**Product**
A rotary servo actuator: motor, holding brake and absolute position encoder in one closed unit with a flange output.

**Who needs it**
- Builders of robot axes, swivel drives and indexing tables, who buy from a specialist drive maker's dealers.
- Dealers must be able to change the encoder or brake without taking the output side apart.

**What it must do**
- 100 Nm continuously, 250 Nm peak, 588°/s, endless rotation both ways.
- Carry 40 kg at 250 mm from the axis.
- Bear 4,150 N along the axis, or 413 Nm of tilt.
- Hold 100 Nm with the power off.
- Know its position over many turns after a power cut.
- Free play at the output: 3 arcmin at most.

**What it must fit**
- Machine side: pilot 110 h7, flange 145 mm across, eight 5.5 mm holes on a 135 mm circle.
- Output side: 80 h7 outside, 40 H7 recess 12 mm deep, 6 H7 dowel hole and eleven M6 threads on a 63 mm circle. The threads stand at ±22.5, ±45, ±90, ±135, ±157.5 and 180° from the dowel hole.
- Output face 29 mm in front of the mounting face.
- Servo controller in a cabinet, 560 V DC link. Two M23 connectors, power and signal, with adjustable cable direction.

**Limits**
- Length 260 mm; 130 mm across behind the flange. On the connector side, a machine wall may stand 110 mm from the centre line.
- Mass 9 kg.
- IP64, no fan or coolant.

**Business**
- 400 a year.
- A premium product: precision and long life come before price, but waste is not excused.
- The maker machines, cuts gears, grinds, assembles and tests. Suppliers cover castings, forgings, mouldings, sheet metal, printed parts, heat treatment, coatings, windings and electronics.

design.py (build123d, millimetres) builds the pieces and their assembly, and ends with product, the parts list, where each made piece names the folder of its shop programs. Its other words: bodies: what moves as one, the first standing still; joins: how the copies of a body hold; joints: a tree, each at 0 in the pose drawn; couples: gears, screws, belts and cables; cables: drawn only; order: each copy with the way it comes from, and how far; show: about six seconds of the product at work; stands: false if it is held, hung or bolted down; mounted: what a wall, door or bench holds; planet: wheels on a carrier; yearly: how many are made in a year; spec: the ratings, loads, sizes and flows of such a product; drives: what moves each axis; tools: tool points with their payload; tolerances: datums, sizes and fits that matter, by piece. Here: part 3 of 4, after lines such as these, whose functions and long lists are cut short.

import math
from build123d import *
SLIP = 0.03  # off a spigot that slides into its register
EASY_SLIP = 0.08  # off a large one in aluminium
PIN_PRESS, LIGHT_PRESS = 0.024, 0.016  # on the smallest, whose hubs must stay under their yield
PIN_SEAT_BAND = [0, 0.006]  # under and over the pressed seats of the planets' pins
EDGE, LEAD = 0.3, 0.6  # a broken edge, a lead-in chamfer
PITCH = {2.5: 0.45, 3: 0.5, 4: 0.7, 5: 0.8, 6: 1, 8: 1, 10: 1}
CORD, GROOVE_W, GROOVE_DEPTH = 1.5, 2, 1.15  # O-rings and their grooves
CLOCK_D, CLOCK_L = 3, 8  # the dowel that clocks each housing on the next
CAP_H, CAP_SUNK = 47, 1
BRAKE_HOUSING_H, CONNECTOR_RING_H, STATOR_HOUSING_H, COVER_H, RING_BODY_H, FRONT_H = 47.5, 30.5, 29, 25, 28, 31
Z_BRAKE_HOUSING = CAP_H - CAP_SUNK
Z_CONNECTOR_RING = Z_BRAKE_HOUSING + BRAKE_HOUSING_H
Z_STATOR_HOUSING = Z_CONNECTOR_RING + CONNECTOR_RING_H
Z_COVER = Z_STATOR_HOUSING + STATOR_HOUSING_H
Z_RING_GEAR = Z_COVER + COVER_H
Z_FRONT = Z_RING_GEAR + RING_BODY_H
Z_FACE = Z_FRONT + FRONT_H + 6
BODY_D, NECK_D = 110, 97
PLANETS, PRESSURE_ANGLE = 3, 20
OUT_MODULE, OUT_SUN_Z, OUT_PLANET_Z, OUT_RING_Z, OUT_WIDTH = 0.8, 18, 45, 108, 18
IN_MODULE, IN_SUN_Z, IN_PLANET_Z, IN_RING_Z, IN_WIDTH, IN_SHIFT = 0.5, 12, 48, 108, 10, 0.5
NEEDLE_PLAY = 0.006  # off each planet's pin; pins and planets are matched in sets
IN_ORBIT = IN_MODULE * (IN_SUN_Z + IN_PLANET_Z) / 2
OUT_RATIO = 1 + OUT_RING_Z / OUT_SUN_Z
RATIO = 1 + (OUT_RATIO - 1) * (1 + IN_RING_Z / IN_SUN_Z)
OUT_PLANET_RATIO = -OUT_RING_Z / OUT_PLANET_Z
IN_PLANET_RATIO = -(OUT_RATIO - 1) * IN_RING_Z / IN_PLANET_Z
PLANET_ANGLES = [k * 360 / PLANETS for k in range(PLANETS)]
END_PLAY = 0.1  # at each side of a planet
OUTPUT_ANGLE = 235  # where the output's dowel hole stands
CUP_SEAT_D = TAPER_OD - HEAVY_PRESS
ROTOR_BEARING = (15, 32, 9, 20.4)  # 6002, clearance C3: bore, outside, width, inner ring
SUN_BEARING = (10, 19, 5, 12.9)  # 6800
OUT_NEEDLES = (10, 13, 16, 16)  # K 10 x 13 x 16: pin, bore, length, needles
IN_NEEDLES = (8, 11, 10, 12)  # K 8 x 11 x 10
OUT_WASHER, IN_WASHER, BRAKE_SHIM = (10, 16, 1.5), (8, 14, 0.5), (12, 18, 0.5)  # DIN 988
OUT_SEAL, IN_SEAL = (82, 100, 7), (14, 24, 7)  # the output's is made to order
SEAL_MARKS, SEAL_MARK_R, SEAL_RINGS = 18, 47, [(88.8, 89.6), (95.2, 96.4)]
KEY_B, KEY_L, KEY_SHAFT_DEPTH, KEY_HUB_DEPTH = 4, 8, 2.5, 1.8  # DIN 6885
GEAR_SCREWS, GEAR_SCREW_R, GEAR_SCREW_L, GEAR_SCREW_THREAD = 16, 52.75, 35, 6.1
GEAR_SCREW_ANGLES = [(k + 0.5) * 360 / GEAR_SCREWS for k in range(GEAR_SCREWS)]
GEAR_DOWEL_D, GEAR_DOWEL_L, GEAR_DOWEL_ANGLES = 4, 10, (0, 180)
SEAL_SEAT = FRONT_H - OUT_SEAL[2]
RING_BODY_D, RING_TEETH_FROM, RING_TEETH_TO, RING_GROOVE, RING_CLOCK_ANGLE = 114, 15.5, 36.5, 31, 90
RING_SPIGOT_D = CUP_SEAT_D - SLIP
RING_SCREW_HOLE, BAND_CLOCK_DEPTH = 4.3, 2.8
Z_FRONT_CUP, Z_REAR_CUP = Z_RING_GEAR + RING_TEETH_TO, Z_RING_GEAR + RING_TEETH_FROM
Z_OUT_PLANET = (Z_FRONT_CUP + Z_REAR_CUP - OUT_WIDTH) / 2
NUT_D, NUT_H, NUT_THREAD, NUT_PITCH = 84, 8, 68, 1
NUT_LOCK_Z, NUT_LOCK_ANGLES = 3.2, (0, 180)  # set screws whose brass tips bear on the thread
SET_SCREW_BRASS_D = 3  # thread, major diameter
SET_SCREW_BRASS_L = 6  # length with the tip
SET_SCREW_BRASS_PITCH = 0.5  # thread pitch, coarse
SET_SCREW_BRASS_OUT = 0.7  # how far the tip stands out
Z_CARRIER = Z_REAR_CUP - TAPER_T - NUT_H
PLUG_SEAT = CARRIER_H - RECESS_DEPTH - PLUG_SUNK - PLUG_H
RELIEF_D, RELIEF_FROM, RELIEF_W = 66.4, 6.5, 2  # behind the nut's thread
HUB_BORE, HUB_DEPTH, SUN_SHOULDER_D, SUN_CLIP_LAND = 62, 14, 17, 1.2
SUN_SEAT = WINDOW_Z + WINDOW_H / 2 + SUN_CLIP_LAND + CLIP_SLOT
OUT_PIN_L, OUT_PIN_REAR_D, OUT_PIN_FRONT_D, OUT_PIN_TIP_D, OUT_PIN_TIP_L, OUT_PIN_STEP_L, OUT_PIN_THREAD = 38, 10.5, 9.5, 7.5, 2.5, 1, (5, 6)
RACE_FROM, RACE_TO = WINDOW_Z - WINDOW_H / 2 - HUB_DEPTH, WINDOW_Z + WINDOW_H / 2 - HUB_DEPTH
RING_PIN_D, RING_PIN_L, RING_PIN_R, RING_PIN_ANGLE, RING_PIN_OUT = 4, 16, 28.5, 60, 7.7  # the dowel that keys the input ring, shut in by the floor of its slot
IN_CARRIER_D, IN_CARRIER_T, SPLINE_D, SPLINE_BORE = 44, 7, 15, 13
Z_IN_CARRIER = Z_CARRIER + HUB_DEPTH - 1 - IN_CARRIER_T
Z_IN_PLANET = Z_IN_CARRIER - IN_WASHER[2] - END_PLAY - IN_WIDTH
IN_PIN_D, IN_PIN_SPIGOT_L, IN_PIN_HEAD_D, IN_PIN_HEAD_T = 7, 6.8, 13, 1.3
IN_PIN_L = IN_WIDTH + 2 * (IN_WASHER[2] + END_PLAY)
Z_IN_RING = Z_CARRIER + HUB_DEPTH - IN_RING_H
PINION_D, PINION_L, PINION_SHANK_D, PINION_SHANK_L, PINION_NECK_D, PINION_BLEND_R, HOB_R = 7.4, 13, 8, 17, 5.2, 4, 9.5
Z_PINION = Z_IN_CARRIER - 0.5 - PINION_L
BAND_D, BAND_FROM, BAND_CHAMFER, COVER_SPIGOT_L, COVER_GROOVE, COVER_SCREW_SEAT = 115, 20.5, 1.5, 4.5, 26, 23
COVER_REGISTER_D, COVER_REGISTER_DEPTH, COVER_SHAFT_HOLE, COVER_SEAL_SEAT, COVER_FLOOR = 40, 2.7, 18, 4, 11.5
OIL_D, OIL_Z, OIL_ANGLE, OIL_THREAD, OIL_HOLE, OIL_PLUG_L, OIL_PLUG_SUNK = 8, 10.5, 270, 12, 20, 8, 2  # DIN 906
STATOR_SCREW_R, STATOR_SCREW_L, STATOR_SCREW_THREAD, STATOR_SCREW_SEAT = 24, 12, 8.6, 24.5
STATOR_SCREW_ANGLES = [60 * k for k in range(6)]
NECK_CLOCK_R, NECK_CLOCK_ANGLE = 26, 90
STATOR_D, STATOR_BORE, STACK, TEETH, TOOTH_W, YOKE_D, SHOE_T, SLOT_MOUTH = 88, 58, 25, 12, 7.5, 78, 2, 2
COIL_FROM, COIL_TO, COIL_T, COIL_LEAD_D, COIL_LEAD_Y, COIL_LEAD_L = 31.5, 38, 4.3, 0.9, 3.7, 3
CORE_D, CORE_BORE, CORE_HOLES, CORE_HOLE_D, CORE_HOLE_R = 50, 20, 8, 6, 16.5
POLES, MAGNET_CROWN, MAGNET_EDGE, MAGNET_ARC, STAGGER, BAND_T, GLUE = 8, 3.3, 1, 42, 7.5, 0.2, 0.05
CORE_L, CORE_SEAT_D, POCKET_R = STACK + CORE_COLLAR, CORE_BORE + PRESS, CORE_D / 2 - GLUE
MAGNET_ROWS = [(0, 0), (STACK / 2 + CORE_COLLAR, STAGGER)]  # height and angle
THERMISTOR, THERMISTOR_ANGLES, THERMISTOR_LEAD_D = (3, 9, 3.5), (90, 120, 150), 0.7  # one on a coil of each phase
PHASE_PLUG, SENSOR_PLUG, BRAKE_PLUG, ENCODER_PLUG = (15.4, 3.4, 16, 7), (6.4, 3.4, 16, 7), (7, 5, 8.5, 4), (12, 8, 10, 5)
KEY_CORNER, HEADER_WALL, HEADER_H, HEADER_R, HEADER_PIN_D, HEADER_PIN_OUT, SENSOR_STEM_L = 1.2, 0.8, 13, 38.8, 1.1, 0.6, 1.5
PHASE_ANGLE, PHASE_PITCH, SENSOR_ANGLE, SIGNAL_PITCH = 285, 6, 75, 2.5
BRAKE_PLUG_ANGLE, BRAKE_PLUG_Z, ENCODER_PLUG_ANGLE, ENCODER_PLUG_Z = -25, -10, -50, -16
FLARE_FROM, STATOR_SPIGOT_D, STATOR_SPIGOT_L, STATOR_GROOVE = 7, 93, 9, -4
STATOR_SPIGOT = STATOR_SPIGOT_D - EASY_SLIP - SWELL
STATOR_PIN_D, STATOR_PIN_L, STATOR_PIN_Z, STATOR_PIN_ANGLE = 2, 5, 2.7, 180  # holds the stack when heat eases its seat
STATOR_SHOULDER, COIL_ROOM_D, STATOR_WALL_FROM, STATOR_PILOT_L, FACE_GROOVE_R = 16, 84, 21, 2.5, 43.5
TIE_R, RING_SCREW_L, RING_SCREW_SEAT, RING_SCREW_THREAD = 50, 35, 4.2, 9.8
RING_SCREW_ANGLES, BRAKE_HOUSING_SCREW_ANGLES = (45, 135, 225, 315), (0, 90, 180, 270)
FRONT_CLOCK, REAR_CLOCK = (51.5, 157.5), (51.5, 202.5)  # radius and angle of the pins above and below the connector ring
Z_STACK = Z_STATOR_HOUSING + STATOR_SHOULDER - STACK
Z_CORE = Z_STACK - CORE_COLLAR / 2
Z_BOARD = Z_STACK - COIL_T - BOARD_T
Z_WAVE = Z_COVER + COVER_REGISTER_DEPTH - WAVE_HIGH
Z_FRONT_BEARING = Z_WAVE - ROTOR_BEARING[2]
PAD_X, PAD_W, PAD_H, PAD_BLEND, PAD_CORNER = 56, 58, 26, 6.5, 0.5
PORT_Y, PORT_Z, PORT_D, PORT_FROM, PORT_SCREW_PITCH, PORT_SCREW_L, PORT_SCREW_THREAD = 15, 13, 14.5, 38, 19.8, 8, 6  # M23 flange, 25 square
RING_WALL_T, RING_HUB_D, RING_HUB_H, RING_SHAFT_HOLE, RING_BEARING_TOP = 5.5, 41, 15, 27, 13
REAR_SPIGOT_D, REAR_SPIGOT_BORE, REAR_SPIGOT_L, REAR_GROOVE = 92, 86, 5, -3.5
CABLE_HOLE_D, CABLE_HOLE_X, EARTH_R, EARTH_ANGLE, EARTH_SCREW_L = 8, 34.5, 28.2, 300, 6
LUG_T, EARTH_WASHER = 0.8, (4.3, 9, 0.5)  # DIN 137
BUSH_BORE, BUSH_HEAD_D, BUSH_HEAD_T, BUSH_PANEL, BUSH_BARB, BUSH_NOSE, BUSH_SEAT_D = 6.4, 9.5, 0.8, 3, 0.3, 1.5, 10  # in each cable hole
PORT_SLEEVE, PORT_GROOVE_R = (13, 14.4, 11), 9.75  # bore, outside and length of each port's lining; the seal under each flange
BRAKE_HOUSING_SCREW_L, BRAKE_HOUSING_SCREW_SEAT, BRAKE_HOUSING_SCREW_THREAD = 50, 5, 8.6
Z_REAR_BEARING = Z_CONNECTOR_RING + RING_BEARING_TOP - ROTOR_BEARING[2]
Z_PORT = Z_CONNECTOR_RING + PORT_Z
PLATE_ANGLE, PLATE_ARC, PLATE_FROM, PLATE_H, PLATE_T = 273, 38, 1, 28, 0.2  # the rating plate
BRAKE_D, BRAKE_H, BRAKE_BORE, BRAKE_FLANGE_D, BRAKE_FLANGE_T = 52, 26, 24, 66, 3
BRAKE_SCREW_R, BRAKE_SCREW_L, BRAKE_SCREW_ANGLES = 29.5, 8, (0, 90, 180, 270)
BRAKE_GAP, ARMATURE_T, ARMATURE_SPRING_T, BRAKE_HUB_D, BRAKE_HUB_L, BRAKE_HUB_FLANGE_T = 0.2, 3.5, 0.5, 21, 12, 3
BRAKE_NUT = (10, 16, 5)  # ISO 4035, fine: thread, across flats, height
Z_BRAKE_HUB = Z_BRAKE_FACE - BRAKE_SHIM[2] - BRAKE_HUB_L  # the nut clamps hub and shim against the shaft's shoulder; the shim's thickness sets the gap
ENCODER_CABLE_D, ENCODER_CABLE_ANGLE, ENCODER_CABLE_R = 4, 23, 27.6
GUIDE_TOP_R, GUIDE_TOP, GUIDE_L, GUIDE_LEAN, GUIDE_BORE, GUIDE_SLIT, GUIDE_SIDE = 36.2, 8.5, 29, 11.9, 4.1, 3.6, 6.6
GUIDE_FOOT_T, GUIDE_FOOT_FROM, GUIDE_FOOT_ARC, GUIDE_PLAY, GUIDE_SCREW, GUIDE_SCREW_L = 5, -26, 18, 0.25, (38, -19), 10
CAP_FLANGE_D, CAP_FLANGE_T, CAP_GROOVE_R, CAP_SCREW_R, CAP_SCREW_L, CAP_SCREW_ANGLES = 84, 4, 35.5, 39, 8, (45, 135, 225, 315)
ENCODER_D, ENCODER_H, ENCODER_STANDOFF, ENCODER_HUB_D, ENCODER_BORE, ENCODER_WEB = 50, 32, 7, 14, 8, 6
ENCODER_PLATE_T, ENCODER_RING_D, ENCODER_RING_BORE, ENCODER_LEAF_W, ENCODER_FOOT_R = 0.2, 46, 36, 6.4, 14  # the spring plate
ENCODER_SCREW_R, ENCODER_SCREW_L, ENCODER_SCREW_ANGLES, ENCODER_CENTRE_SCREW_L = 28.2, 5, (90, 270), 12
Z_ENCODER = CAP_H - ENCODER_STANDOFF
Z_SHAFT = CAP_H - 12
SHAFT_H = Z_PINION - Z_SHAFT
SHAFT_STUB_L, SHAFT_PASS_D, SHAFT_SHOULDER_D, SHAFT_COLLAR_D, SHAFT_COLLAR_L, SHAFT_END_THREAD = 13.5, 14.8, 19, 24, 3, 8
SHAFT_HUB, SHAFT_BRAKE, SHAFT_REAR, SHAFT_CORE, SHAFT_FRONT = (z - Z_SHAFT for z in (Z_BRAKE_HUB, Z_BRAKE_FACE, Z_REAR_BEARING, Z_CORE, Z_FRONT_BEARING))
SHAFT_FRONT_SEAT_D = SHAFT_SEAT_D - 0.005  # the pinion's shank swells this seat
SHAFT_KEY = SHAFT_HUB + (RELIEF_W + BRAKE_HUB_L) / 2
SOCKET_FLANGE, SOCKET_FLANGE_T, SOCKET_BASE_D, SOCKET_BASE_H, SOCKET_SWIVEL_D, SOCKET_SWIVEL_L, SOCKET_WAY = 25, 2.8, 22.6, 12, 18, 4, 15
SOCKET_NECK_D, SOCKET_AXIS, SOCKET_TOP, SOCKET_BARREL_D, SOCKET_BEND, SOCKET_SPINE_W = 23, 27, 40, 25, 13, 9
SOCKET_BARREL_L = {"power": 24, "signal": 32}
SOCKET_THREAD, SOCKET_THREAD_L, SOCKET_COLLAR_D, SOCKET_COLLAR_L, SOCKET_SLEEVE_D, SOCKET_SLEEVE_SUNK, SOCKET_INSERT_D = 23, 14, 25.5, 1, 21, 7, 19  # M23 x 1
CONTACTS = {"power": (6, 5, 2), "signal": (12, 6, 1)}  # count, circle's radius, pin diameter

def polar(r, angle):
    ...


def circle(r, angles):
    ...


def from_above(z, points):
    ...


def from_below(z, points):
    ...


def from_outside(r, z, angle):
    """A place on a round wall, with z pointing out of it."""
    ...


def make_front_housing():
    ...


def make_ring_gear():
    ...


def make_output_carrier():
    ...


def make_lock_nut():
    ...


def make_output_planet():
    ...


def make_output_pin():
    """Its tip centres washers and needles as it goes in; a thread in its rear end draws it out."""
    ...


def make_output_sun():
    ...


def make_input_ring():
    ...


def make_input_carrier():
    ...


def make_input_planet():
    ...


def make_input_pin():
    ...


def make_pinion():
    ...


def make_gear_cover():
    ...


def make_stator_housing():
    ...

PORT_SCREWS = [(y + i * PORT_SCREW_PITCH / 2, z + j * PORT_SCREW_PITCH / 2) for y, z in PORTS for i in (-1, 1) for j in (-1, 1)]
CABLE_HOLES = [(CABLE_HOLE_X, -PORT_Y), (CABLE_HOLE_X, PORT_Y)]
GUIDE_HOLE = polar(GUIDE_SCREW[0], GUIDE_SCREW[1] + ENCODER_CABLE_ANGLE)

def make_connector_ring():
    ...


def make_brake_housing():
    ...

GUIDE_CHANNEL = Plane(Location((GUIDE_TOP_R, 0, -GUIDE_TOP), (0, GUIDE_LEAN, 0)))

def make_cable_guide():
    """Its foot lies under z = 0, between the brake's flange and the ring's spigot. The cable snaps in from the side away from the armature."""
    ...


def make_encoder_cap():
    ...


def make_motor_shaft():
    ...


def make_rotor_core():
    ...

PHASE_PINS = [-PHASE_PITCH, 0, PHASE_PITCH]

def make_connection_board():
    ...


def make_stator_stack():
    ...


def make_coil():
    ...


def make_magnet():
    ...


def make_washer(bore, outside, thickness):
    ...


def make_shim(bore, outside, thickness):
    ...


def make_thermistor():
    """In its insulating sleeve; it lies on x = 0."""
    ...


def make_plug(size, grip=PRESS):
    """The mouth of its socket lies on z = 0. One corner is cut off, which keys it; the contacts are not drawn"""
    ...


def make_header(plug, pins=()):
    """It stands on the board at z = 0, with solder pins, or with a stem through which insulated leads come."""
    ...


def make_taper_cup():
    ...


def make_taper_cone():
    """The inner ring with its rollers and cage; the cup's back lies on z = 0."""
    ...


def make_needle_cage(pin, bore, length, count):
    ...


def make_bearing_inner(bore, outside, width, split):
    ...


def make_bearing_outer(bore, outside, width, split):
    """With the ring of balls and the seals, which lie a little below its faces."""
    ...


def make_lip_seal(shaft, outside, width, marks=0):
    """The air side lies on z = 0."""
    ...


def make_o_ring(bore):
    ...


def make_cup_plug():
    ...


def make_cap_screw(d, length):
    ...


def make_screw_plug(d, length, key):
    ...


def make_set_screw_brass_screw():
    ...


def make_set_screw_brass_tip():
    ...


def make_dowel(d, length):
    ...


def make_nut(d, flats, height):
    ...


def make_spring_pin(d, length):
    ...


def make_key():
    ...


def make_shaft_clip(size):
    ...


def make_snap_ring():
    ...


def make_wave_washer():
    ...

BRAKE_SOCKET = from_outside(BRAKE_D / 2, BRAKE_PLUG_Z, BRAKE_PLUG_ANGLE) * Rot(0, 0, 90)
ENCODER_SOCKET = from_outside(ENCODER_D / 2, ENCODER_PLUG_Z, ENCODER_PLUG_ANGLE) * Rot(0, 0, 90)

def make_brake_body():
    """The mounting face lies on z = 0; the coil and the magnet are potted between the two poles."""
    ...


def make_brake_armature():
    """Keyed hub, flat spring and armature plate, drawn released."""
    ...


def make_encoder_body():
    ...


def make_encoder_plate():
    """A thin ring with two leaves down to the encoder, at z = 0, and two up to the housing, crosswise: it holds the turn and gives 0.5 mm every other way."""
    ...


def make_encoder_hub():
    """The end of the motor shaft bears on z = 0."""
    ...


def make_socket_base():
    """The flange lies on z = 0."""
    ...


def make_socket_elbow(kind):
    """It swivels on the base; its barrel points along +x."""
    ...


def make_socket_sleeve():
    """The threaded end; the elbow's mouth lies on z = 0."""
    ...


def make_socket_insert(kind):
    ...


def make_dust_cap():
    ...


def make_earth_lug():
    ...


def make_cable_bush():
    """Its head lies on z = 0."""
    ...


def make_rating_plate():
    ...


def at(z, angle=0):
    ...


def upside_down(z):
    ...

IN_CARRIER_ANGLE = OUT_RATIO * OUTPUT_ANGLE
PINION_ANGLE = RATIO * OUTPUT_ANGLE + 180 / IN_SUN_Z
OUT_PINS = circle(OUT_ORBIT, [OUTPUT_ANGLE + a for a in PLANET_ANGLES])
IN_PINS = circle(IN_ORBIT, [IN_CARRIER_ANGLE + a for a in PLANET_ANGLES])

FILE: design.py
SOCKET = {"power": Location(Plane((PAD_X, -PORT_Y, Z_PORT), (0, -1, 0), (1, 0, 0))), "signal": Location(Plane((PAD_X, PORT_Y, Z_PORT), (0, 1, 0), (1, 0, 0)))}
MOUTH = {kind: place * Location((SOCKET_BARREL_L[kind], 0, SOCKET_AXIS), (0, 90, 0)) for kind, place in SOCKET.items()}
EARTH = Location((*polar(EARTH_R, EARTH_ANGLE), Z_CONNECTOR_RING + RING_WALL_T))
GUIDE = at(Z_CONNECTOR_RING, ENCODER_CABLE_ANGLE)
PHASE_HEADER, SENSOR_HEADER = (at(Z_BOARD, angle) * Location((HEADER_R, 0, 0), (180, 0, -90)) for angle in (PHASE_ANGLE, SENSOR_ANGLE))
THERMISTORS = [at(Z_STACK - COIL_T / 2, angle) * Pos(COIL_TO, 0) for angle in THERMISTOR_ANGLES]
O_RINGS = {"gear": RING_SPIGOT_D - 2 * GROOVE_DEPTH, "neck": 2 * FACE_GROOVE_R - CORD, "stator": STATOR_SPIGOT - 2 * GROOVE_DEPTH,
           "rear": REAR_SPIGOT_D - EASY_SLIP - 2 * GROOVE_DEPTH, "cap": 2 * CAP_GROOVE_R - CORD, "port": 2 * PORT_GROOVE_R - CORD}

if __name__ == "__main__":
    cup, cone, out_planet, in_planet, in_pin, coil, magnet = make_taper_cup(), make_taper_cone(), make_output_planet(), make_input_planet(), make_input_pin(), make_coil(), make_magnet()
    rotor_inner, rotor_outer = make_bearing_inner(*ROTOR_BEARING), make_bearing_outer(*ROTOR_BEARING)
    out_washer, in_washer, clock_pin, gear_o_ring = make_shim(*OUT_WASHER), make_shim(*IN_WASHER), make_dowel(CLOCK_D, CLOCK_L), make_o_ring(O_RINGS["gear"])
    out_needles, in_needles, out_pin, gear_dowel = make_needle_cage(*OUT_NEEDLES), make_needle_cage(*IN_NEEDLES), make_output_pin(), make_dowel(GEAR_DOWEL_D, GEAR_DOWEL_L)
    gear_screw, stator_screw, ring_screw, rear_screw = (make_cap_screw(4, length) for length in (GEAR_SCREW_L, STATOR_SCREW_L, RING_SCREW_L, BRAKE_HOUSING_SCREW_L))
    brake_screw, cap_screw, encoder_screw = (make_cap_screw(3, length) for length in (BRAKE_SCREW_L, CAP_SCREW_L, ENCODER_SCREW_L))
    port_screw, socket_base, socket_sleeve = make_cap_screw(2.5, PORT_SCREW_L), make_socket_base(), make_socket_sleeve()
    set_screw, set_screw_tip, set_screw_places = make_set_screw_brass_screw(), make_set_screw_brass_tip(), [from_outside(NUT_THREAD / 2, Z_CARRIER + NUT_LOCK_Z, a) for a in NUT_LOCK_ANGLES]
    bush, thermistor, port_sleeve, port_o_ring = make_cable_bush(), make_thermistor(), make_washer(*PORT_SLEEVE), make_o_ring(O_RINGS["port"])
    assembly = Compound(children=[
        at(Z_FRONT) * make_front_housing(),  # Front housing-1
        at(Z_RING_GEAR) * make_ring_gear(),  # Ring gear-1
        at(Z_COVER) * make_gear_cover(),  # Gear cover-1
        at(Z_STATOR_HOUSING) * make_stator_housing(),  # Stator housing-1
        at(Z_CONNECTOR_RING) * make_connector_ring(),  # Connector ring-1
        at(Z_BRAKE_HOUSING) * make_brake_housing(),  # Brake housing-1
        at(0) * make_encoder_cap(),  # Encoder cap-1
        at(Z_CARRIER, OUTPUT_ANGLE) * make_output_carrier(),  # Output carrier-1
        at(Z_FRONT_CUP) * cup,  # Output bearing cup-1
        upside_down(Z_REAR_CUP) * cup,  # Output bearing cup-2
        at(Z_FRONT_CUP) * cone,  # Output bearing cone-1
        upside_down(Z_REAR_CUP) * cone,  # Output bearing cone-2
        at(Z_CARRIER) * make_lock_nut(),  # Lock nut-1
        *[place * set_screw for place in set_screw_places],  # Nut set screw
        *[place * set_screw_tip for place in set_screw_places],  # Nut set screw tip
        upside_down(Z_FRONT + FRONT_H) * make_lip_seal(*OUT_SEAL, SEAL_MARKS),  # Output seal-1
        at(Z_CARRIER + PLUG_SEAT) * make_cup_plug(),  # Cup plug-1
        *[Location((x, y, Z_OUT_PLANET), (0, 0, (1 + OUT_PLANET_RATIO) * OUTPUT_ANGLE + a)) * out_planet for (x, y), a in zip(OUT_PINS, PLANET_ANGLES)],  # Output planet
        *[place * out_needles for place in from_above(Z_OUT_PLANET + OUT_WIDTH / 2, OUT_PINS)],  # Output needle cage
        *[place * out_pin for place in from_above(Z_CARRIER + HUB_DEPTH, OUT_PINS)],  # Output pin
        *[place * out_washer for z in (RACE_FROM, RACE_TO - OUT_WASHER[2]) for place in from_above(Z_CARRIER + HUB_DEPTH + z, OUT_PINS)],  # Output thrust washer
        at(Z_IN_CARRIER, IN_CARRIER_ANGLE) * make_output_sun(),  # Output sun-1
        at(Z_CARRIER + SUN_SEAT) * make_bearing_outer(*SUN_BEARING),  # Sun bearing outer-1
        at(Z_CARRIER + SUN_SEAT) * make_bearing_inner(*SUN_BEARING),  # Sun bearing inner-1
        upside_down(Z_CARRIER + SUN_SEAT) * make_snap_ring(),  # Sun bearing circlip-1
        at(Z_CARRIER + SUN_SEAT + SUN_BEARING[2], 180) * make_shaft_clip(10),  # Sun circlip-1
        at(Z_IN_RING, OUTPUT_ANGLE + RING_PIN_ANGLE) * make_input_ring(),  # Input ring-1
        Pos(*polar(RING_PIN_R, OUTPUT_ANGLE + RING_PIN_ANGLE), Z_CARRIER + HUB_DEPTH - RING_PIN_OUT) * make_dowel(RING_PIN_D, RING_PIN_L),  # Input ring pin-1
        at(Z_IN_CARRIER, IN_CARRIER_ANGLE) * make_input_carrier(),  # Input carrier-1
        *[Location((x, y, Z_IN_PLANET), (0, 0, IN_CARRIER_ANGLE + IN_PLANET_RATIO * OUTPUT_ANGLE + a)) * in_planet for (x, y), a in zip(IN_PINS, PLANET_ANGLES)],  # Input planet
        *[place * in_needles for place in from_above(Z_IN_PLANET + IN_WIDTH / 2, IN_PINS)],  # Input needle cage
        *[place * in_pin for place in from_above(Z_IN_CARRIER, IN_PINS)],  # Input pin
        *[place * in_washer for z in (-END_PLAY - IN_WASHER[2], IN_WIDTH + END_PLAY) for place in from_above(Z_IN_PLANET + z, IN_PINS)],  # Input thrust washer
        at(Z_PINION, PINION_ANGLE) * make_pinion(),  # Pinion-1
        at(Z_COVER + COVER_SEAL_SEAT) * make_lip_seal(*IN_SEAL),  # Input seal-1
        from_outside(NECK_D / 2 - OIL_PLUG_SUNK, Z_COVER + OIL_Z, OIL_ANGLE) * make_screw_plug(OIL_D, OIL_PLUG_L, 4),  # Oil plug-1
        *[place * gear_screw for place in from_below(Z_COVER + COVER_SCREW_SEAT, circle(GEAR_SCREW_R, GEAR_SCREW_ANGLES))],  # Gear screw
        *[place * gear_dowel for place in from_above(Z_FRONT - GEAR_DOWEL_L / 2, circle(GEAR_SCREW_R, GEAR_DOWEL_ANGLES))],  # Gear dowel
        Pos(*polar(GEAR_SCREW_R, RING_CLOCK_ANGLE), Z_RING_GEAR - BAND_CLOCK_DEPTH + 0.3) * clock_pin,  # Clocking pin-1
        Pos(*polar(NECK_CLOCK_R, NECK_CLOCK_ANGLE), Z_COVER - CLOCK_L / 2) * clock_pin,  # Clocking pin-2
        Pos(*polar(*FRONT_CLOCK), Z_STATOR_HOUSING - CLOCK_L / 2) * clock_pin,  # Clocking pin-3
        Pos(*polar(*REAR_CLOCK), Z_CONNECTOR_RING - CLOCK_L / 2) * clock_pin,  # Clocking pin-4
        at(Z_RING_GEAR + RING_GROOVE + GROOVE_W / 2) * gear_o_ring,  # Gear O-ring-1
        at(Z_COVER + COVER_GROOVE + GROOVE_W / 2) * gear_o_ring,  # Gear O-ring-2
        at(Z_COVER - GROOVE_DEPTH + CORD / 2) * make_o_ring(O_RINGS["neck"]),  # Neck O-ring-1
        at(Z_STATOR_HOUSING + STATOR_GROOVE + GROOVE_W / 2) * make_o_ring(O_RINGS["stator"]),  # Stator O-ring-1
        at(Z_CONNECTOR_RING + REAR_GROOVE + GROOVE_W / 2) * make_o_ring(O_RINGS["rear"]),  # Rear O-ring-1
        at(CAP_H - GROOVE_DEPTH + CORD / 2) * make_o_ring(O_RINGS["cap"]),  # Cap O-ring-1
        *[place * stator_screw for place in from_below(Z_STATOR_HOUSING + STATOR_SCREW_SEAT, circle(STATOR_SCREW_R, STATOR_SCREW_ANGLES))],  # Stator housing screw
        at(Z_STACK) * make_stator_stack(),  # Stator stack-1
        from_outside(STATOR_SPIGOT / 2 - 0.2 - STATOR_PIN_L, Z_STACK + STATOR_PIN_Z, STATOR_PIN_ANGLE) * make_spring_pin(STATOR_PIN_D, STATOR_PIN_L),  # Stator pin-1
        *[at(Z_STACK, k * 360 / TEETH) * coil for k in range(TEETH)],  # Coil
        at(Z_BOARD) * make_connection_board(),  # Connection board-1
        PHASE_HEADER * make_header(PHASE_PLUG, PHASE_PINS),  # Phase header-1
        PHASE_HEADER * Pos(0, 0, HEADER_H) * make_plug(PHASE_PLUG),  # Phase plug-1
        *[place * thermistor for place in THERMISTORS],  # Thermistor
        SENSOR_HEADER * make_header(SENSOR_PLUG),  # Sensor socket-1
        SENSOR_HEADER * Pos(0, 0, HEADER_H) * make_plug(SENSOR_PLUG),  # Sensor plug-1
        at(Z_SHAFT) * make_motor_shaft(),  # Motor shaft-1
        at(Z_CORE) * make_rotor_core(),  # Rotor core-1
        *[at(Z_CORE + z, angle + k * 360 / POLES) * magnet for z, angle in MAGNET_ROWS for k in range(POLES)],  # Magnet
        at(Z_CORE) * make_washer(CORE_D + 2 * MAGNET_CROWN, CORE_D + 2 * (MAGNET_CROWN + BAND_T), CORE_L),  # Magnet band-1
        *[at(z) * rotor_inner for z in (Z_FRONT_BEARING, Z_REAR_BEARING)],  # Rotor bearing inner
        *[at(z) * rotor_outer for z in (Z_FRONT_BEARING, Z_REAR_BEARING)],  # Rotor bearing outer
        at(Z_WAVE) * make_wave_washer(),  # Wave washer-1
        upside_down(Z_REAR_BEARING) * make_shaft_clip(15),  # Rotor circlip-1
        *[place * ring_screw for place in from_below(Z_CONNECTOR_RING + RING_SCREW_SEAT, circle(TIE_R, RING_SCREW_ANGLES))],  # Connector ring screw
        *[place * bush for place in from_above(Z_CONNECTOR_RING + BUSH_PANEL, CABLE_HOLES)],  # Cable bush
        GUIDE * make_cable_guide(),  # Cable guide-1
        Pos(*GUIDE_HOLE) * upside_down(Z_CONNECTOR_RING - GUIDE_FOOT_T) * make_cap_screw(3, GUIDE_SCREW_L),  # Guide screw-1
        EARTH * make_earth_lug(),  # Earth lug-1
        EARTH * Pos(0, 0, LUG_T) * make_washer(*EARTH_WASHER),  # Earth washer-1
        EARTH * Pos(0, 0, LUG_T + EARTH_WASHER[2]) * make_cap_screw(4, EARTH_SCREW_L),  # Earth screw-1
        at(Z_CONNECTOR_RING) * make_brake_body(),  # Brake body-1
        at(Z_CONNECTOR_RING) * BRAKE_SOCKET * make_plug(BRAKE_PLUG),  # Brake plug-1
        *[place * brake_screw for place in from_below(Z_CONNECTOR_RING - BRAKE_FLANGE_T, circle(BRAKE_SCREW_R, BRAKE_SCREW_ANGLES))],  # Brake screw
        at(Z_BRAKE_HUB) * make_brake_armature(),  # Brake armature-1
        at(Z_BRAKE_HUB + BRAKE_HUB_L) * make_shim(*BRAKE_SHIM),  # Brake shim-1
        from_outside(BRAKE_SHIM[0] / 2 - KEY_SHAFT_DEPTH, Z_SHAFT + SHAFT_KEY, 0) * make_key(),  # Brake key-1
        at(Z_BRAKE_HUB - BRAKE_NUT[2]) * make_nut(*BRAKE_NUT),  # Brake nut-1
        *[place * rear_screw for place in from_below(Z_BRAKE_HOUSING + BRAKE_HOUSING_SCREW_SEAT, circle(TIE_R, BRAKE_HOUSING_SCREW_ANGLES))],  # Brake housing screw
        at(Z_ENCODER) * make_encoder_body(),  # Encoder body-1
        at(Z_ENCODER) * make_encoder_plate(),  # Encoder spring plate-1
        at(Z_SHAFT) * make_encoder_hub(),  # Encoder hub-1
        at(Z_ENCODER) * ENCODER_SOCKET * make_plug(ENCODER_PLUG),  # Encoder plug-1
        upside_down(Z_SHAFT - ENCODER_WEB) * make_cap_screw(4, ENCODER_CENTRE_SCREW_L),  # Encoder centre screw-1
        *[place * encoder_screw for place in from_below(CAP_H - ENCODER_PLATE_T, circle(ENCODER_SCREW_R, ENCODER_SCREW_ANGLES))],  # Encoder screw
        *[place * cap_screw for place in from_below(CAP_H - CAP_FLANGE_T, circle(CAP_SCREW_R, CAP_SCREW_ANGLES))],  # Cap screw
        *[place * Pos(0, 0, -PORT_SLEEVE[2]) * port_sleeve for place in SOCKET.values()],  # Port sleeve
        *[place * Pos(0, 0, GROOVE_DEPTH - CORD / 2) * port_o_ring for place in SOCKET.values()],  # Port O-ring
        *[place * socket_base for place in SOCKET.values()],  # Receptacle base
        *[Location((PAD_X + SOCKET_FLANGE_T, y, Z_CONNECTOR_RING + z), (0, 90, 0)) * port_screw for y, z in PORT_SCREWS],  # Receptacle screw
        SOCKET["power"] * make_socket_elbow("power"),  # Power elbow-1
        SOCKET["signal"] * make_socket_elbow("signal"),  # Signal elbow-1
        MOUTH["power"] * socket_sleeve,  # Power sleeve-1
        MOUTH["signal"] * socket_sleeve,  # Signal sleeve-1
        MOUTH["power"] * make_socket_insert("power"),  # Power insert-1
        MOUTH["signal"] * make_socket_insert("signal"),  # Signal insert-1
        MOUTH["power"] * Pos(0, 0, SOCKET_COLLAR_L) * make_dust_cap(),  # Protective cap-1
        at(Z_CONNECTOR_RING + PLATE_FROM, PLATE_ANGLE - PLATE_ARC / 2) * make_rating_plate(),  # Rating plate-1
    ])

# ================================================================ product
def made(folder, material, finish):
    return {"folder": folder, "material": material, "finish": finish}


def bought(name, material, finish, grams, **more):
    return {"bought": name, "material": material, "finish": finish, "grams": grams, **more}


def screw(d, length, finish="blackened steel"):
    return {"bought": f"ISO4762 M{d}x{length}", "finish": finish}


def o_ring(kind):
    return {"bought": f"ORING {int(O_RINGS[kind])}x{CORD}", "material": "rubber NBR", "finish": "black rubber"}


def thread(male, d, pitch, start, end):
    return [{"male": male, "d": d, "pitch": pitch, "from": [0, 0, start], "to": [0, 0, end]}]


def band(d, z, size, centre=(0, 0)):
    """A diameter at the height z, and the band that it is held to."""
    return {"at": [*centre, z], "d": d, "size": size}


def lands(d, groove_z, size):
    """The bands of a spigot below and above its O-ring's groove."""
    return [band(d, z, size) for z in (groove_z - EDGE, groove_z + GROOVE_W + EDGE)]


def copies(name, count, first=1):
    return [f"{name}-{k}" for k in range(first, first + count)]


def put(names, way=None, travel=None):
    step = {"put": [names] if isinstance(names, str) else names}
    return {**step, "from": way, "travel": travel} if way else step


def hinge(name, on, moves, place):
    return {"name": name, "type": "hinge", "on": on, "moves": moves, "at": place, "axis": [0, 0, 1]}


BLACK = "#202226 paint"
ALUMINIUM, HARD_ALUMINIUM, ALLOY_STEEL, GEAR_STEEL = "aluminium 6061-T6", "aluminium 7075-T6", "alloy steel 42CrMo4", "case-hardening steel 16MnCr5"
TAPER = "taper roller bearing LL713049/LL713010, 69.85 x 98.425 x 13.5"
MOTOR = "frameless servo motor 88 x 25, 12 teeth, 8 poles, 560 V DC link, 2.2 N m at 2.2 A, 5.4 N m at 6.8 A, 6000 rpm"
BRAKE = "permanent-magnet holding brake 52 x 26, 2.2 N m at 100 C, 24 V 12 W, bore 12, with socket"
ENCODER = "multiturn absolute encoder 50 x 32, blind hollow shaft 8, 5 V 0.15 A, with spring plate"
POWER = "angled rotatable M23 power receptacle, 6 pins, 630 V 28 A"
SIGNAL = "angled rotatable M23 signal receptacle, 12 pins, 160 V 7 A"
SET_SCREW = "set screw with brass tip M3 x 6, socket 1.5"
ABOVE, BELOW, RIGHT = [0, 0, 1], [0, 0, -1], [1, 0, 0]
EACH = range(1, PLANETS + 1)


def cable(d, finish, *way):
    return {"d": d, "finish": finish, "through": [["housing", list(point), list(heading)] for point, heading in way]}


def to_contact(kind, radius, angle):
    """The way from a receptacle's neck round its elbow to the back of its insert."""
    inward, side = polar(radius, angle)
    way = [((inward, side, SOCKET_FLANGE_T), (0, 0, 1)), ((inward, side, SOCKET_AXIS - SOCKET_BEND), (0, 0, 1)),
           ((SOCKET_BEND, side, SOCKET_AXIS - inward), (1, 0, 0)), ((SOCKET_BARREL_L[kind] - SOCKET_SLEEVE_SUNK, side, SOCKET_AXIS - inward), (1, 0, 0))]
    plane = Plane(SOCKET[kind])
    return [(plane.from_local_coords(point), plane.from_local_coords(heading) - plane.origin) for point, heading in way]


def plug_back(socket, plug, x):
    return (socket * Pos(x, 0, plug[2] - plug[3])).position


def round_axis(r, angle, z, way=1):
    return (*polar(r, angle), z), (*polar(way, angle + 90), 0)


def loop(start, end, drop, way, rise=0):
    """The slack of a lead: down from its plug, round the axis, and up under its bush."""
    (r0, a0), (r1, a1) = ((math.hypot(x, y), math.degrees(math.atan2(y, x))) for x, y in ((start.X, start.Y), end))
    return [(start, BELOW), round_axis(r0, a0 + way * math.degrees(drop / r0), start.Z - drop, way),
            round_axis(r1, a1 - way * math.degrees(drop / r1), start.Z - drop + rise, way), ((*end, start.Z + rise), ABOVE)]


def to_port(x, y, z, bend_x):
    """Up through a bush and over toward the port."""
    return [((x, y, z), ABOVE), ((bend_x, y, z + bend_x - x), RIGHT)]


IN_POWER_BUSH = [(CABLE_HOLE_X + dx, -PORT_Y - dy) for dy, dx in circle(2, range(24, 360, 72))]
TO_POWER = [to_port(x, y, Z_CONNECTOR_RING + 2.5, CABLE_HOLE_X + 8) + to_contact("power", CONTACTS["power"][1], angle) for (x, y), angle in zip(IN_POWER_BUSH, (0, 120, 180, 240, 300))]
PHASE_LEADS = [loop(plug_back(PHASE_HEADER * Pos(0, 0, HEADER_H), PHASE_PLUG, x), IN_POWER_BUSH[k], 7 + 2.3 * k, 1) + TO_POWER[k] for k, x in enumerate(PHASE_PINS[::-1])]
BRAKE_LEADS = [[(plug_back(at(Z_CONNECTOR_RING) * BRAKE_SOCKET, BRAKE_PLUG, side * SIGNAL_PITCH / 2), (*polar(1, BRAKE_PLUG_ANGLE), 0)),
                ((*IN_POWER_BUSH[k], Z_CONNECTOR_RING + BRAKE_PLUG_Z + 5.5), ABOVE), *TO_POWER[k]] for k, side in ((3, 1), (4, -1))]
EARTH_LEAD = [((EARTH * Pos(11.2, 0, 1.7)).position, RIGHT), ((41, -PORT_Y - 3.6, Z_PORT - 4.3), RIGHT), *to_contact("power", CONTACTS["power"][1], 60)]
SENSOR_LEADS = [loop(plug_back(SENSOR_HEADER * Pos(0, 0, HEADER_H), SENSOR_PLUG, side * SIGNAL_PITCH / 2), (CABLE_HOLE_X + side * 0.6, PORT_Y + 2.3), 4.5 + side * 0.8, -1, 5)
                + to_port(CABLE_HOLE_X + side * 0.6, PORT_Y + 2.3, Z_CONNECTOR_RING + 2.5, CABLE_HOLE_X + 9) + to_contact("signal", CONTACTS["signal"][1], angle) for side, angle in ((-1, 0), (1, 330))]
Z_BEAD, BEAD_R = Z_STACK - COIL_T / 2, COIL_TO + THERMISTOR[0] / 2
BEAD_ENDS = [[((place * Pos(THERMISTOR[0] / 2, side * THERMISTOR[1] / 2)).position, (*polar(1, angle + 90), 0)) for side in (-1, 1)] for place, angle in zip(THERMISTORS, THERMISTOR_ANGLES)]
THERMISTOR_LEADS = [[((*polar(BEAD_R, SENSOR_ANGLE + 1), Z_BOARD + SENSOR_STEM_L), ABOVE), round_axis(BEAD_R + 0.2, SENSOR_ANGLE + 5, Z_BEAD), BEAD_ENDS[0][0]],
                    *[[BEAD_ENDS[k][1], BEAD_ENDS[k + 1][0]] for k in range(2)],
                    [((*polar(HEADER_R + 1, SENSOR_ANGLE - 1.5), Z_BOARD + SENSOR_STEM_L), ABOVE), ((*polar(BEAD_R + 1.7, SENSOR_ANGLE + 2), Z_BEAD), (*polar(1, SENSOR_ANGLE + 62), 0)),
                     round_axis(BEAD_R + 3, THERMISTOR_ANGLES[0] - 2, Z_BEAD), round_axis(BEAD_R + 3, THERMISTOR_ANGLES[1], Z_BEAD), round_axis(BEAD_R + 2.4, THERMISTOR_ANGLES[1] + 8, Z_BEAD), ((THERMISTORS[2] * Pos(2.5, -THERMISTOR[1] / 2)).position, BEAD_ENDS[2][0][1])]]
UP_THE_GUIDE = (*polar(math.sin(math.radians(GUIDE_LEAN)), ENCODER_CABLE_ANGLE), math.cos(math.radians(GUIDE_LEAN)))
ENCODER_LEAD = [((at(Z_ENCODER) * ENCODER_SOCKET * Pos(ENCODER_PLUG[0] / 2, 0, ENCODER_CABLE_R - ENCODER_D / 2)).position, (*polar(1, ENCODER_PLUG_ANGLE + 97), 0)),
                round_axis(ENCODER_CABLE_R + 0.6, ENCODER_CABLE_ANGLE - 31, Z_ENCODER + ENCODER_PLUG_Z), ((*polar(ENCODER_CABLE_R, ENCODER_CABLE_ANGLE), Z_ENCODER - 1), ABOVE),
                *[((GUIDE * GUIDE_CHANNEL.location * Pos(0, 0, z)).position, UP_THE_GUIDE) for z in (-GUIDE_L, 0)],
                *to_port(CABLE_HOLE_X - 0.5, PORT_Y - 0.5, Z_PORT - 13.5, CABLE_HOLE_X + 13), *to_contact("signal", 0, 0)]

product = {
    "name": "Rotary servo actuator 025, 61:1, flange output",
    "yearly": 400,
    # The gearhead's fill of synthetic oil, and the tape and varnish on the coils, are not drawn
    "pieces": {
        "Front housing": made("front_housing", "steel C45", "#8f8a83 matt nickel"),
        "Ring gear": made("ring_gear", ALLOY_STEEL, BLACK),
        "Output carrier": {**made("output_carrier", ALLOY_STEEL, "ground steel"), "threads": thread(True, NUT_THREAD, NUT_PITCH, 0, RELIEF_FROM)},
        "Lock nut": {**made("lock_nut", "steel C45", "blackened steel"), "threads": thread(False, NUT_THREAD, NUT_PITCH, 0, NUT_H)},
        "Output planet": made("output_planet", GEAR_STEEL, "ground steel"),
        "Output pin": made("output_pin", GEAR_STEEL, "ground steel"),
        "Output sun": made("output_sun", GEAR_STEEL, "ground steel"),
        "Input ring": made("input_ring", ALLOY_STEEL, "ground steel"),
        "Input carrier": made("input_carrier", ALLOY_STEEL, "steel"),
        "Input planet": made("input_planet", GEAR_STEEL, "ground steel"),
        "Input pin": made("input_pin", GEAR_STEEL, "ground steel"),
        "Pinion": made("pinion", GEAR_STEEL, "ground steel"),
        "Gear cover": made("gear_cover", HARD_ALUMINIUM, BLACK),  # it bears the heads of the gear screws
        "Stator housing": made("stator_housing", ALUMINIUM, BLACK),
        "Connector ring": made("connector_ring", ALUMINIUM, BLACK),
        "Brake housing": made("brake_housing", ALUMINIUM, BLACK),
        "Encoder cap": made("encoder_cap", ALUMINIUM, "#bd9650 anodised aluminium"),
        "Cable guide": made("cable_guide", "PA12", "grey plastic"),

        "Motor shaft": {**made("motor_shaft", ALLOY_STEEL, "ground steel"), "threads": thread(True, BRAKE_NUT[0], PITCH[BRAKE_NUT[0]], SHAFT_STUB_L, SHAFT_HUB)},
        "Rotor core": made("rotor_core", ALLOY_STEEL, "steel"),
        "Connection board": made("connection_board", "FR4", "green plastic"),
        "Output bearing cup": bought(TAPER, "bearing steel 100Cr6", "ground steel", 62),
        "Output bearing cone": bought(TAPER, "bearing steel 100Cr6", "ground steel", 235),
        "Output needle cage": bought("needle roller and cage bearing K 10 x 13 x 16", "bearing steel 100Cr6", "bright steel", 4),
        "Input needle cage": bought("needle roller and cage bearing K 8 x 11 x 10", "bearing steel 100Cr6", "bright steel", 1.8),
        "Output thrust washer": bought("hardened thrust washer 10 x 16 x 1.5, DIN 988", "spring steel", "steel", 1.4),
        "Input thrust washer": bought("hardened thrust washer 8 x 14 x 0.5, DIN 988", "spring steel", "steel", 0.4),
        "Sun bearing outer": {"bought": "BEARING 6800"},
        "Sun bearing inner": {"bought": "BEARING 6800"},
        "Rotor bearing outer": {"bought": "BEARING 6002"},
        "Rotor bearing inner": {"bought": "BEARING 6002"},
        "Sun bearing circlip": bought("bore snap ring SB 19, 1.75 x 1, groove 19.6 x 1.1", "spring steel", "blackened spring steel", 0.7, flexible=True),
        "Sun circlip": bought("shaft circlip DIN 471 10 x 1, groove 9.6 x 1.1", "spring steel", "blackened spring steel", 0.4, flexible=True),
        "Rotor circlip": bought("shaft circlip DIN 471 15 x 1, groove 14.3 x 1.1", "spring steel", "blackened spring steel", 0.7, flexible=True),
        "Wave washer": bought("wave spring washer for a 32 mm bearing seat, 31.6 x 26.4 x 0.4, 50 N", "spring steel", "bright steel", 0.7, flexible=True),
        "Output seal": bought("rotary shaft seal 82 x 100 x 7, type AS, FKM", "rubber FKM", "#352f2f rubber", 40),
        "Input seal": bought("rotary shaft seal 14 x 24 x 7, type AS, FKM", "rubber FKM", "#352f2f rubber", 4),
        "Gear O-ring": o_ring("gear"), "Neck O-ring": o_ring("neck"), "Stator O-ring": o_ring("stator"), "Rear O-ring": o_ring("rear"), "Cap O-ring": o_ring("cap"), "Port O-ring": o_ring("port"),
        "Cup plug": bought("cup plug DIN 443 32 x 7", "steel DC01", "zinc steel", 13),
        "Oil plug": bought("taper screw plug DIN906 M8x1, steel, hexagon socket 4", "mild steel S235", BLACK, 2.5, threads=thread(True, OIL_D, PITCH[OIL_D], 0, -OIL_PLUG_L)),
        "Gear dowel": bought("hardened dowel pin 4 m6 x 10, steel, ISO 8734", "hardened steel, 60 HRC", "ground steel", 1),
        "Clocking pin": {"bought": f"ISO2338 {CLOCK_D}x{CLOCK_L}"},
        "Input ring pin": bought("hardened dowel pin 4 m6 x 16, steel, ISO 8734", "hardened steel, 60 HRC", "ground steel", 1.6),
        "Stator pin": bought(f"slotted spring pin ISO 8752 {STATOR_PIN_D} x {STATOR_PIN_L}, heavy duty", "spring steel", "blackened spring steel", 0.1),
        "Nut set screw": bought(SET_SCREW, "steel, 45H", "black steel", 0.2, threads=thread(True, SET_SCREW_BRASS_D, SET_SCREW_BRASS_PITCH, SET_SCREW_BRASS_OUT, SET_SCREW_BRASS_L)),
        "Nut set screw tip": bought(SET_SCREW, "brass", "brass", 0.02),
        "Gear screw": screw(4, GEAR_SCREW_L),
        "Stator housing screw": screw(4, STATOR_SCREW_L),
        "Connector ring screw": screw(4, RING_SCREW_L),
        "Brake housing screw": screw(4, BRAKE_HOUSING_SCREW_L),
        "Brake screw": screw(3, BRAKE_SCREW_L),
        "Brake nut": {"bought": "ISO4035 M10x1"},
        "Guide screw": screw(3, GUIDE_SCREW_L),
        "Cap screw": screw(3, CAP_SCREW_L),
        "Encoder screw": screw(3, ENCODER_SCREW_L),
        "Encoder centre screw": screw(4, ENCODER_CENTRE_SCREW_L),
        "Earth washer": {"bought": "DIN137 M4"},
        "Earth screw": screw(4, EARTH_SCREW_L, "zinc steel"),
        "Receptacle screw": screw(2.5, PORT_SCREW_L),
        "Stator stack": bought(MOTOR, "electrical steel M270-35A", "dark steel", 450),
        "Coil": bought(MOTOR, "copper", "copper", 17.3),
        "Magnet": bought(MOTOR, "NdFeB", "nickel", 4.5),
        "Magnet band": bought(MOTOR, "glass fibre in epoxy", "#b9b58e plastic", 1.9),
        "Thermistor": bought("bead of a triple PTC thermistor 130 C, DIN 44082, beads and leads with reinforced insulation, 4 kV", "ceramic in a PVDF sleeve", "blue plastic", 0.3),
        "Sensor socket": bought("keyed sealed crimp socket, 2 poles, 4 kV to its outside", "PBT-GF30 V0", "white plastic", 0.5),
        "Sensor plug": bought("keyed crimp plug, 2 poles, 0.14 mm2", "PBT-GF30 V0", "white plastic", 0.4),
        "Phase header": bought("keyed shrouded header, 3 poles, pitch 6, 630 V 10 A", "PBT-GF30 V0", "white plastic", 1.4),
        "Phase plug": bought("keyed crimp plug, 3 poles, pitch 6, 630 V 10 A", "PBT-GF30 V0", "white plastic", 1.4),
        "Brake plug": bought("keyed crimp plug, 2 poles, 24 V 3 A, for the brake", "PBT-GF30 V0", "white plastic", 0.4),
        "Cable bush": bought("snap-in cable bush for an 8 mm hole, bore 6.4, 3 mm panel", "PA6", "black plastic", 0.1),
        "Port sleeve": bought("glass-silicone insulating sleeve 13 x 0.7, cut to 11", "silicone", "#a8432f rubber", 0.5),
        "Earth lug": bought("crimp ring terminal M4, bare, 0.5-1.5 mm2", "copper, tinned", "tin", 0.6),
        "Brake body": bought(BRAKE, "mild steel S235", "zinc steel", 330),
        "Brake armature": bought(BRAKE, "mild steel S235", "nitrided grey steel", 95),
        "Brake shim": bought("shim ring 12 x 18 x 0.5, steel, DIN 988", "steel strip, cold rolled", "steel", 0.6),
        "Brake key": bought("parallel key DIN6885 A 4 x 4 x 8, steel C45", "steel C45", "bright steel", 0.9),
        "Encoder body": bought(ENCODER, "aluminium", "aluminium", 150),
        "Encoder spring plate": bought(ENCODER, "stainless spring steel 301", "bright steel", 1.5, flexible=True),
        "Encoder hub": bought(ENCODER, "stainless steel 303", "bright steel", 25),
        "Encoder plug": bought("keyed crimp plug, 12 poles, for the encoder", "PBT-GF30 V0", "white plastic", 1.5),
        "Receptacle base": bought("flange base 25 x 25 of a rotatable M23 receptacle", "zinc", BLACK, 18),
        "Power elbow": bought(POWER, "zinc", BLACK, 55),
        "Power sleeve": bought(POWER, "zinc", "nickel", 16, threads=thread(True, SOCKET_THREAD, 1, SOCKET_COLLAR_L, SOCKET_COLLAR_L + SOCKET_THREAD_L)),
        "Power insert": bought(POWER, "PA6-GF30 V0, with gilt brass contacts", "black plastic", 9),
        "Signal elbow": bought(SIGNAL, "zinc", BLACK, 65),
        "Signal sleeve": bought(SIGNAL, "zinc", "nickel", 16),
        "Signal insert": bought(SIGNAL, "PA6-GF30 V0, with gilt brass contacts", "black plastic", 7),
        "Protective cap": bought("protective screw cap M23 x 1", "LDPE", "black plastic", 4, threads=thread(False, SOCKET_THREAD, 1, 0, SOCKET_THREAD_L)),
        "Rating plate": bought("self-adhesive rating plate 37 x 28, aluminium foil", "aluminium", "#a4a8ab paint", 0.5),
    },
    "bodies": {
        "housing": ["Front housing-1"],
        "output": ["Output carrier-1", *copies("Output bearing cone", 2), "Lock nut-1", *copies("Nut set screw", 2), *copies("Nut set screw tip", 2), "Cup plug-1",
                   *copies("Output pin", PLANETS), *copies("Output thrust washer", 2 * PLANETS), "Sun bearing outer-1", "Sun bearing circlip-1", "Input ring-1", "Input ring pin-1"],
        **{f"output planet {k}": [f"Output planet-{k}", f"Output needle cage-{k}"] for k in EACH},
        "input carrier": ["Input carrier-1", "Output sun-1", "Sun bearing inner-1", "Sun circlip-1", *copies("Input pin", PLANETS), *copies("Input thrust washer", 2 * PLANETS)],
        **{f"input planet {k}": [f"Input planet-{k}", f"Input needle cage-{k}"] for k in EACH},
        "rotor": ["Motor shaft-1", "Pinion-1", "Rotor core-1", *copies("Magnet", 2 * POLES), "Magnet band-1", *copies("Rotor bearing inner", 2), "Rotor circlip-1",
                  "Brake armature-1", "Brake shim-1", "Brake key-1", "Brake nut-1", "Encoder hub-1", "Encoder centre screw-1"],
    },
    # Every screw and the brake's nut is set with thread locker, and the oil plug with sealant; only their threads hold them here
    "joins": [
        ["Output bearing cup-1", "Front housing-1", "press"], ["Output bearing cup-2", "Ring gear-1", "press"],
        *[[cone, "Output carrier-1", "press"] for cone in copies("Output bearing cone", 2)],
        ["Output seal-1", "Front housing-1", "press"], ["Input seal-1", "Gear cover-1", "press"],  # their cases and lips are drawn as they sit
        ["Cup plug-1", "Output carrier-1", "press"],
        *[[pin, "Output carrier-1", "press"] for pin in copies("Output pin", PLANETS)],
        *[[pin, "Input carrier-1", "press"] for pin in copies("Input pin", PLANETS)],
        ["Input ring-1", "Output carrier-1", "press"], ["Output sun-1", "Input carrier-1", "press"],
        # The dowels are m6, lightly driven into a reamed H7 hole of one piece, and are drawn at their nominal size
        *[[pin, "Ring gear-1", "press"] for pin in [*copies("Gear dowel", 2), "Clocking pin-1"]], ["Input ring pin-1", "Output carrier-1", "press"],
        ["Clocking pin-2", "Stator housing-1", "press"], ["Clocking pin-3", "Stator housing-1", "press"], ["Clocking pin-4", "Connector ring-1", "press"],
        ["Stator stack-1", "Stator housing-1", "press"],  # shrunk in: the housing is heated
        ["Stator pin-1", "Stator housing-1", "press"],
        *[[coil, "Connection board-1", "solder"] for coil in copies("Coil", TEETH)], ["Phase header-1", "Connection board-1", "solder"],
        *[[f"Thermistor-{k}", f"Coil-{angle * TEETH // 360 + 1}", "glue"] for k, angle in enumerate(THERMISTOR_ANGLES, 1)], ["Sensor socket-1", "Connection board-1", "glue"],
        ["Pinion-1", "Motor shaft-1", "press"], ["Rotor core-1", "Motor shaft-1", "press"], *[[magnet, "Rotor core-1", "glue"] for magnet in copies("Magnet", 2 * POLES)],
        *[[ring, "Motor shaft-1", "press"] for ring in copies("Rotor bearing inner", 2)], ["Brake key-1", "Motor shaft-1", "press"],
        # Each plug has a friction lock, which lets go by hand
        ["Encoder plug-1", "Encoder body-1", "press"], ["Brake plug-1", "Brake body-1", "press"], ["Phase plug-1", "Phase header-1", "press"], ["Sensor plug-1", "Sensor socket-1", "press"],
        # Each receptacle is one unit whose elbow swivels on a sealed friction seat; the elbows stand fixed as they are set
        ["Power elbow-1", "Receptacle base-1", "press"], ["Signal elbow-1", "Receptacle base-2", "press"],
        *[[f"{kind} {inner}-1", f"{kind} {outer}-1", "press"] for kind in ("Power", "Signal") for inner, outer in (("sleeve", "elbow"), ("insert", "sleeve"))],
        *[[bush, "Connector ring-1", "snap"] for bush in copies("Cable bush", 2)],
        *[[piece, "Connector ring-1", "glue"] for piece in [*copies("Port sleeve", 2), "Rating plate-1"]],
    ],
    "joints": [
        hinge("output", "housing", "output", [0, 0, Z_FRONT_CUP]),
        *[hinge(f"output planet {k}", "output", f"output planet {k}", [x, y, Z_OUT_PLANET + OUT_WIDTH / 2]) for k, (x, y) in zip(EACH, OUT_PINS)],
        hinge("input carrier", "output", "input carrier", [0, 0, Z_CARRIER + SUN_SEAT]),
        *[hinge(f"input planet {k}", "input carrier", f"input planet {k}", [x, y, Z_IN_PLANET + IN_WIDTH / 2]) for k, (x, y) in zip(EACH, IN_PINS)],
        hinge("rotor", "housing", "rotor", [0, 0, Z_STACK + STACK / 2]),
    ],
    "couples": [
        *[{"follows": f"output planet {k}", "drive": "output", "ratio": OUT_PLANET_RATIO, "between": [f"Output planet-{k}", "Ring gear-1"], "planet": True} for k in EACH],
        {"follows": "input carrier", "drive": "output", "ratio": OUT_RATIO - 1, "between": ["Output sun-1", "Output planet-1"], "planet": True},
        *[{"follows": f"input planet {k}", "drive": "output", "ratio": IN_PLANET_RATIO, "between": [f"Input planet-{k}", "Input ring-1"], "planet": True} for k in EACH],
        {"follows": "rotor", "drive": "output", "ratio": RATIO, "between": ["Pinion-1", "Input planet-1"], "planet": True},
    ],
    # Held closer than usual: the press fits that carry load, the needles' raceways, and the registers that centre the pinion and the output in their gears
    "tolerances": {name: {"features": features} for name, features in {
        "Pinion": [band(PINION_SHANK_D + PIN_PRESS, -PINION_SHANK_L / 2, "h5")],
        "Motor shaft": [band(PINION_SHANK_D, SHAFT_H - PINION_SHANK_L / 2, "H5"), band(SHAFT_FRONT_SEAT_D, SHAFT_FRONT + ROTOR_BEARING[2] / 2, "h5")],
        "Input pin": [band(IN_PIN_D + PIN_PRESS, IN_PIN_SPIGOT_L / 2, PIN_SEAT_BAND), band(IN_NEEDLES[0] - NEEDLE_PLAY, -IN_PIN_L / 2, "js5")],
        "Input carrier": [band(IN_PIN_D, IN_CARRIER_T / 2, "H6", centre) for centre in circle(IN_ORBIT, PLANET_ANGLES)],
        "Input planet": [band(IN_NEEDLES[1], IN_WIDTH / 2, "JS5")],
        "Output pin": [band(OUT_PIN_REAR_D + LIGHT_PRESS, RACE_FROM / 2, PIN_SEAT_BAND), band(OUT_NEEDLES[0] - NEEDLE_PLAY, (RACE_FROM + RACE_TO) / 2, "js5"),
                       band(OUT_PIN_FRONT_D + LIGHT_PRESS, (RACE_TO + OUT_PIN_L) / 2, PIN_SEAT_BAND)],
        "Output planet": [band(OUT_NEEDLES[1], OUT_WIDTH / 2, "JS5")],
        "Front housing": [band(CUP_SEAT_D, SEAL_SEAT / 2, "JS6")],
        "Ring gear": [*lands(RING_SPIGOT_D, RING_GROOVE, "js5"), band(CUP_SEAT_D, RING_TEETH_FROM / 2, "JS6")],
        "Gear cover": [*lands(RING_SPIGOT_D, COVER_GROOVE, "js6"), band(COVER_REGISTER_D, COVER_REGISTER_DEPTH / 2, "JS6")],
        "Stator housing": [band(COVER_REGISTER_D - SLIP, STATOR_HOUSING_H + STATOR_PILOT_L / 2, "js6"), *lands(STATOR_SPIGOT, STATOR_GROOVE, "js6")],
        "Connector ring": [band(STATOR_SPIGOT_D, (RING_HUB_H + CONNECTOR_RING_H) / 2, "JS6")],
    }.items()},
    "drives": [{"joint": "output", "by": ["Stator stack-1", "Magnet-1"], "rated": 100, "peak": 250, "speed": 588, "brake": True}],
    "tools": [{"on": "Output carrier-1", "at": [0, 0, Z_FACE], "payload_kg": 40}],  # what the rated torque holds at 250 mm from the axis; here it lies on the axis
    # The servo controller stands in a cabinet, with the fuses, the current limits and the stop circuit: it slows the motor, drops the brake's supply and then removes torque.
    # Motor: three phases from its 560 V link, 2.2 A at stall and 6.8 A peak; power receptacle, three 0.75 mm2 leads, keyed plug, connection board, four coils a phase in star.
    # Earth: power receptacle, 0.75 mm2 lead, lug on the connector ring.
    # Brake: 24 V, 0.5 A from the controller's brake output; power receptacle, two 0.34 mm2 leads, keyed plug. It closes without current.
    # Encoder: 5 V, 0.15 A from the controller's feedback input; signal receptacle, shielded 10-core cable, keyed plug.
    # Winding sensor: under 2.5 V from the controller's PTC input; signal receptacle, two 0.14 mm2 leads, keyed plug, three beads in series. It shares no copper with the board.
    # The encoder cable's ten cores fan out to their contacts; it is drawn whole up to the insert
    "cables": [
        *[cable(1.8, finish, *way) for finish, way in zip(("grey plastic", "brown plastic", "black plastic"), PHASE_LEADS)],
        cable(1.8, "green plastic", *EARTH_LEAD),
        *[cable(1.4, finish, *way) for finish, way in zip(("blue plastic", "red plastic"), BRAKE_LEADS)],
        cable(ENCODER_CABLE_D, "grey plastic", *ENCODER_LEAD),
        *[cable(1, "white plastic", *way) for way in SENSOR_LEADS],
        *[cable(THERMISTOR_LEAD_D, "blue plastic", *way) for way in THERMISTOR_LEADS],
    ],
    # Gears are turned into mesh as they go in. The connector ring is wired and tested on the bench, and only plugs join it to the rest; the steps give only the straight moves
    "order": [
        {"group": "input stage", "steps": [
            put("Output sun-1"), put("Input carrier-1", BELOW, 10),
            *[step for k in EACH for step in (
                {"group": f"input planet {k}", "steps": [put(f"Input pin-{k}"), put(f"Input thrust washer-{k}", ABOVE, 20), put(f"Input needle cage-{k}", ABOVE, 20),
                                                         put(f"Input planet-{k}", ABOVE, 20), put(f"Input thrust washer-{k + PLANETS}", ABOVE, 10)]},
                put(f"@input planet {k}", BELOW, 10))]]},
        {"group": "carrier", "steps": [
            put("Output carrier-1"), put("Output bearing cone-1", BELOW, 60), put(["Sun bearing outer-1", "Sun bearing inner-1"], BELOW, 55), put("Sun bearing circlip-1", BELOW, 50),
            *[step for k, angle in zip(EACH, PLANET_ANGLES) for step in (
                {"group": f"output planet {k}", "steps": [put(f"Output planet-{k}"), put(f"Output needle cage-{k}", ABOVE, 20),
                                                          put(f"Output thrust washer-{k}", BELOW, 5), put(f"Output thrust washer-{k + PLANETS}", ABOVE, 5)]},
                put(f"@output planet {k}", [*polar(1, OUTPUT_ANGLE + angle), 0], 45), put(f"Output pin-{k}", BELOW, 55))],
            put("Input ring pin-1", BELOW, 25), put("Input ring-1", BELOW, 20),
            put("@input stage", BELOW, 60), put("Sun circlip-1", ABOVE, 25), put("Cup plug-1", ABOVE, 25)]},
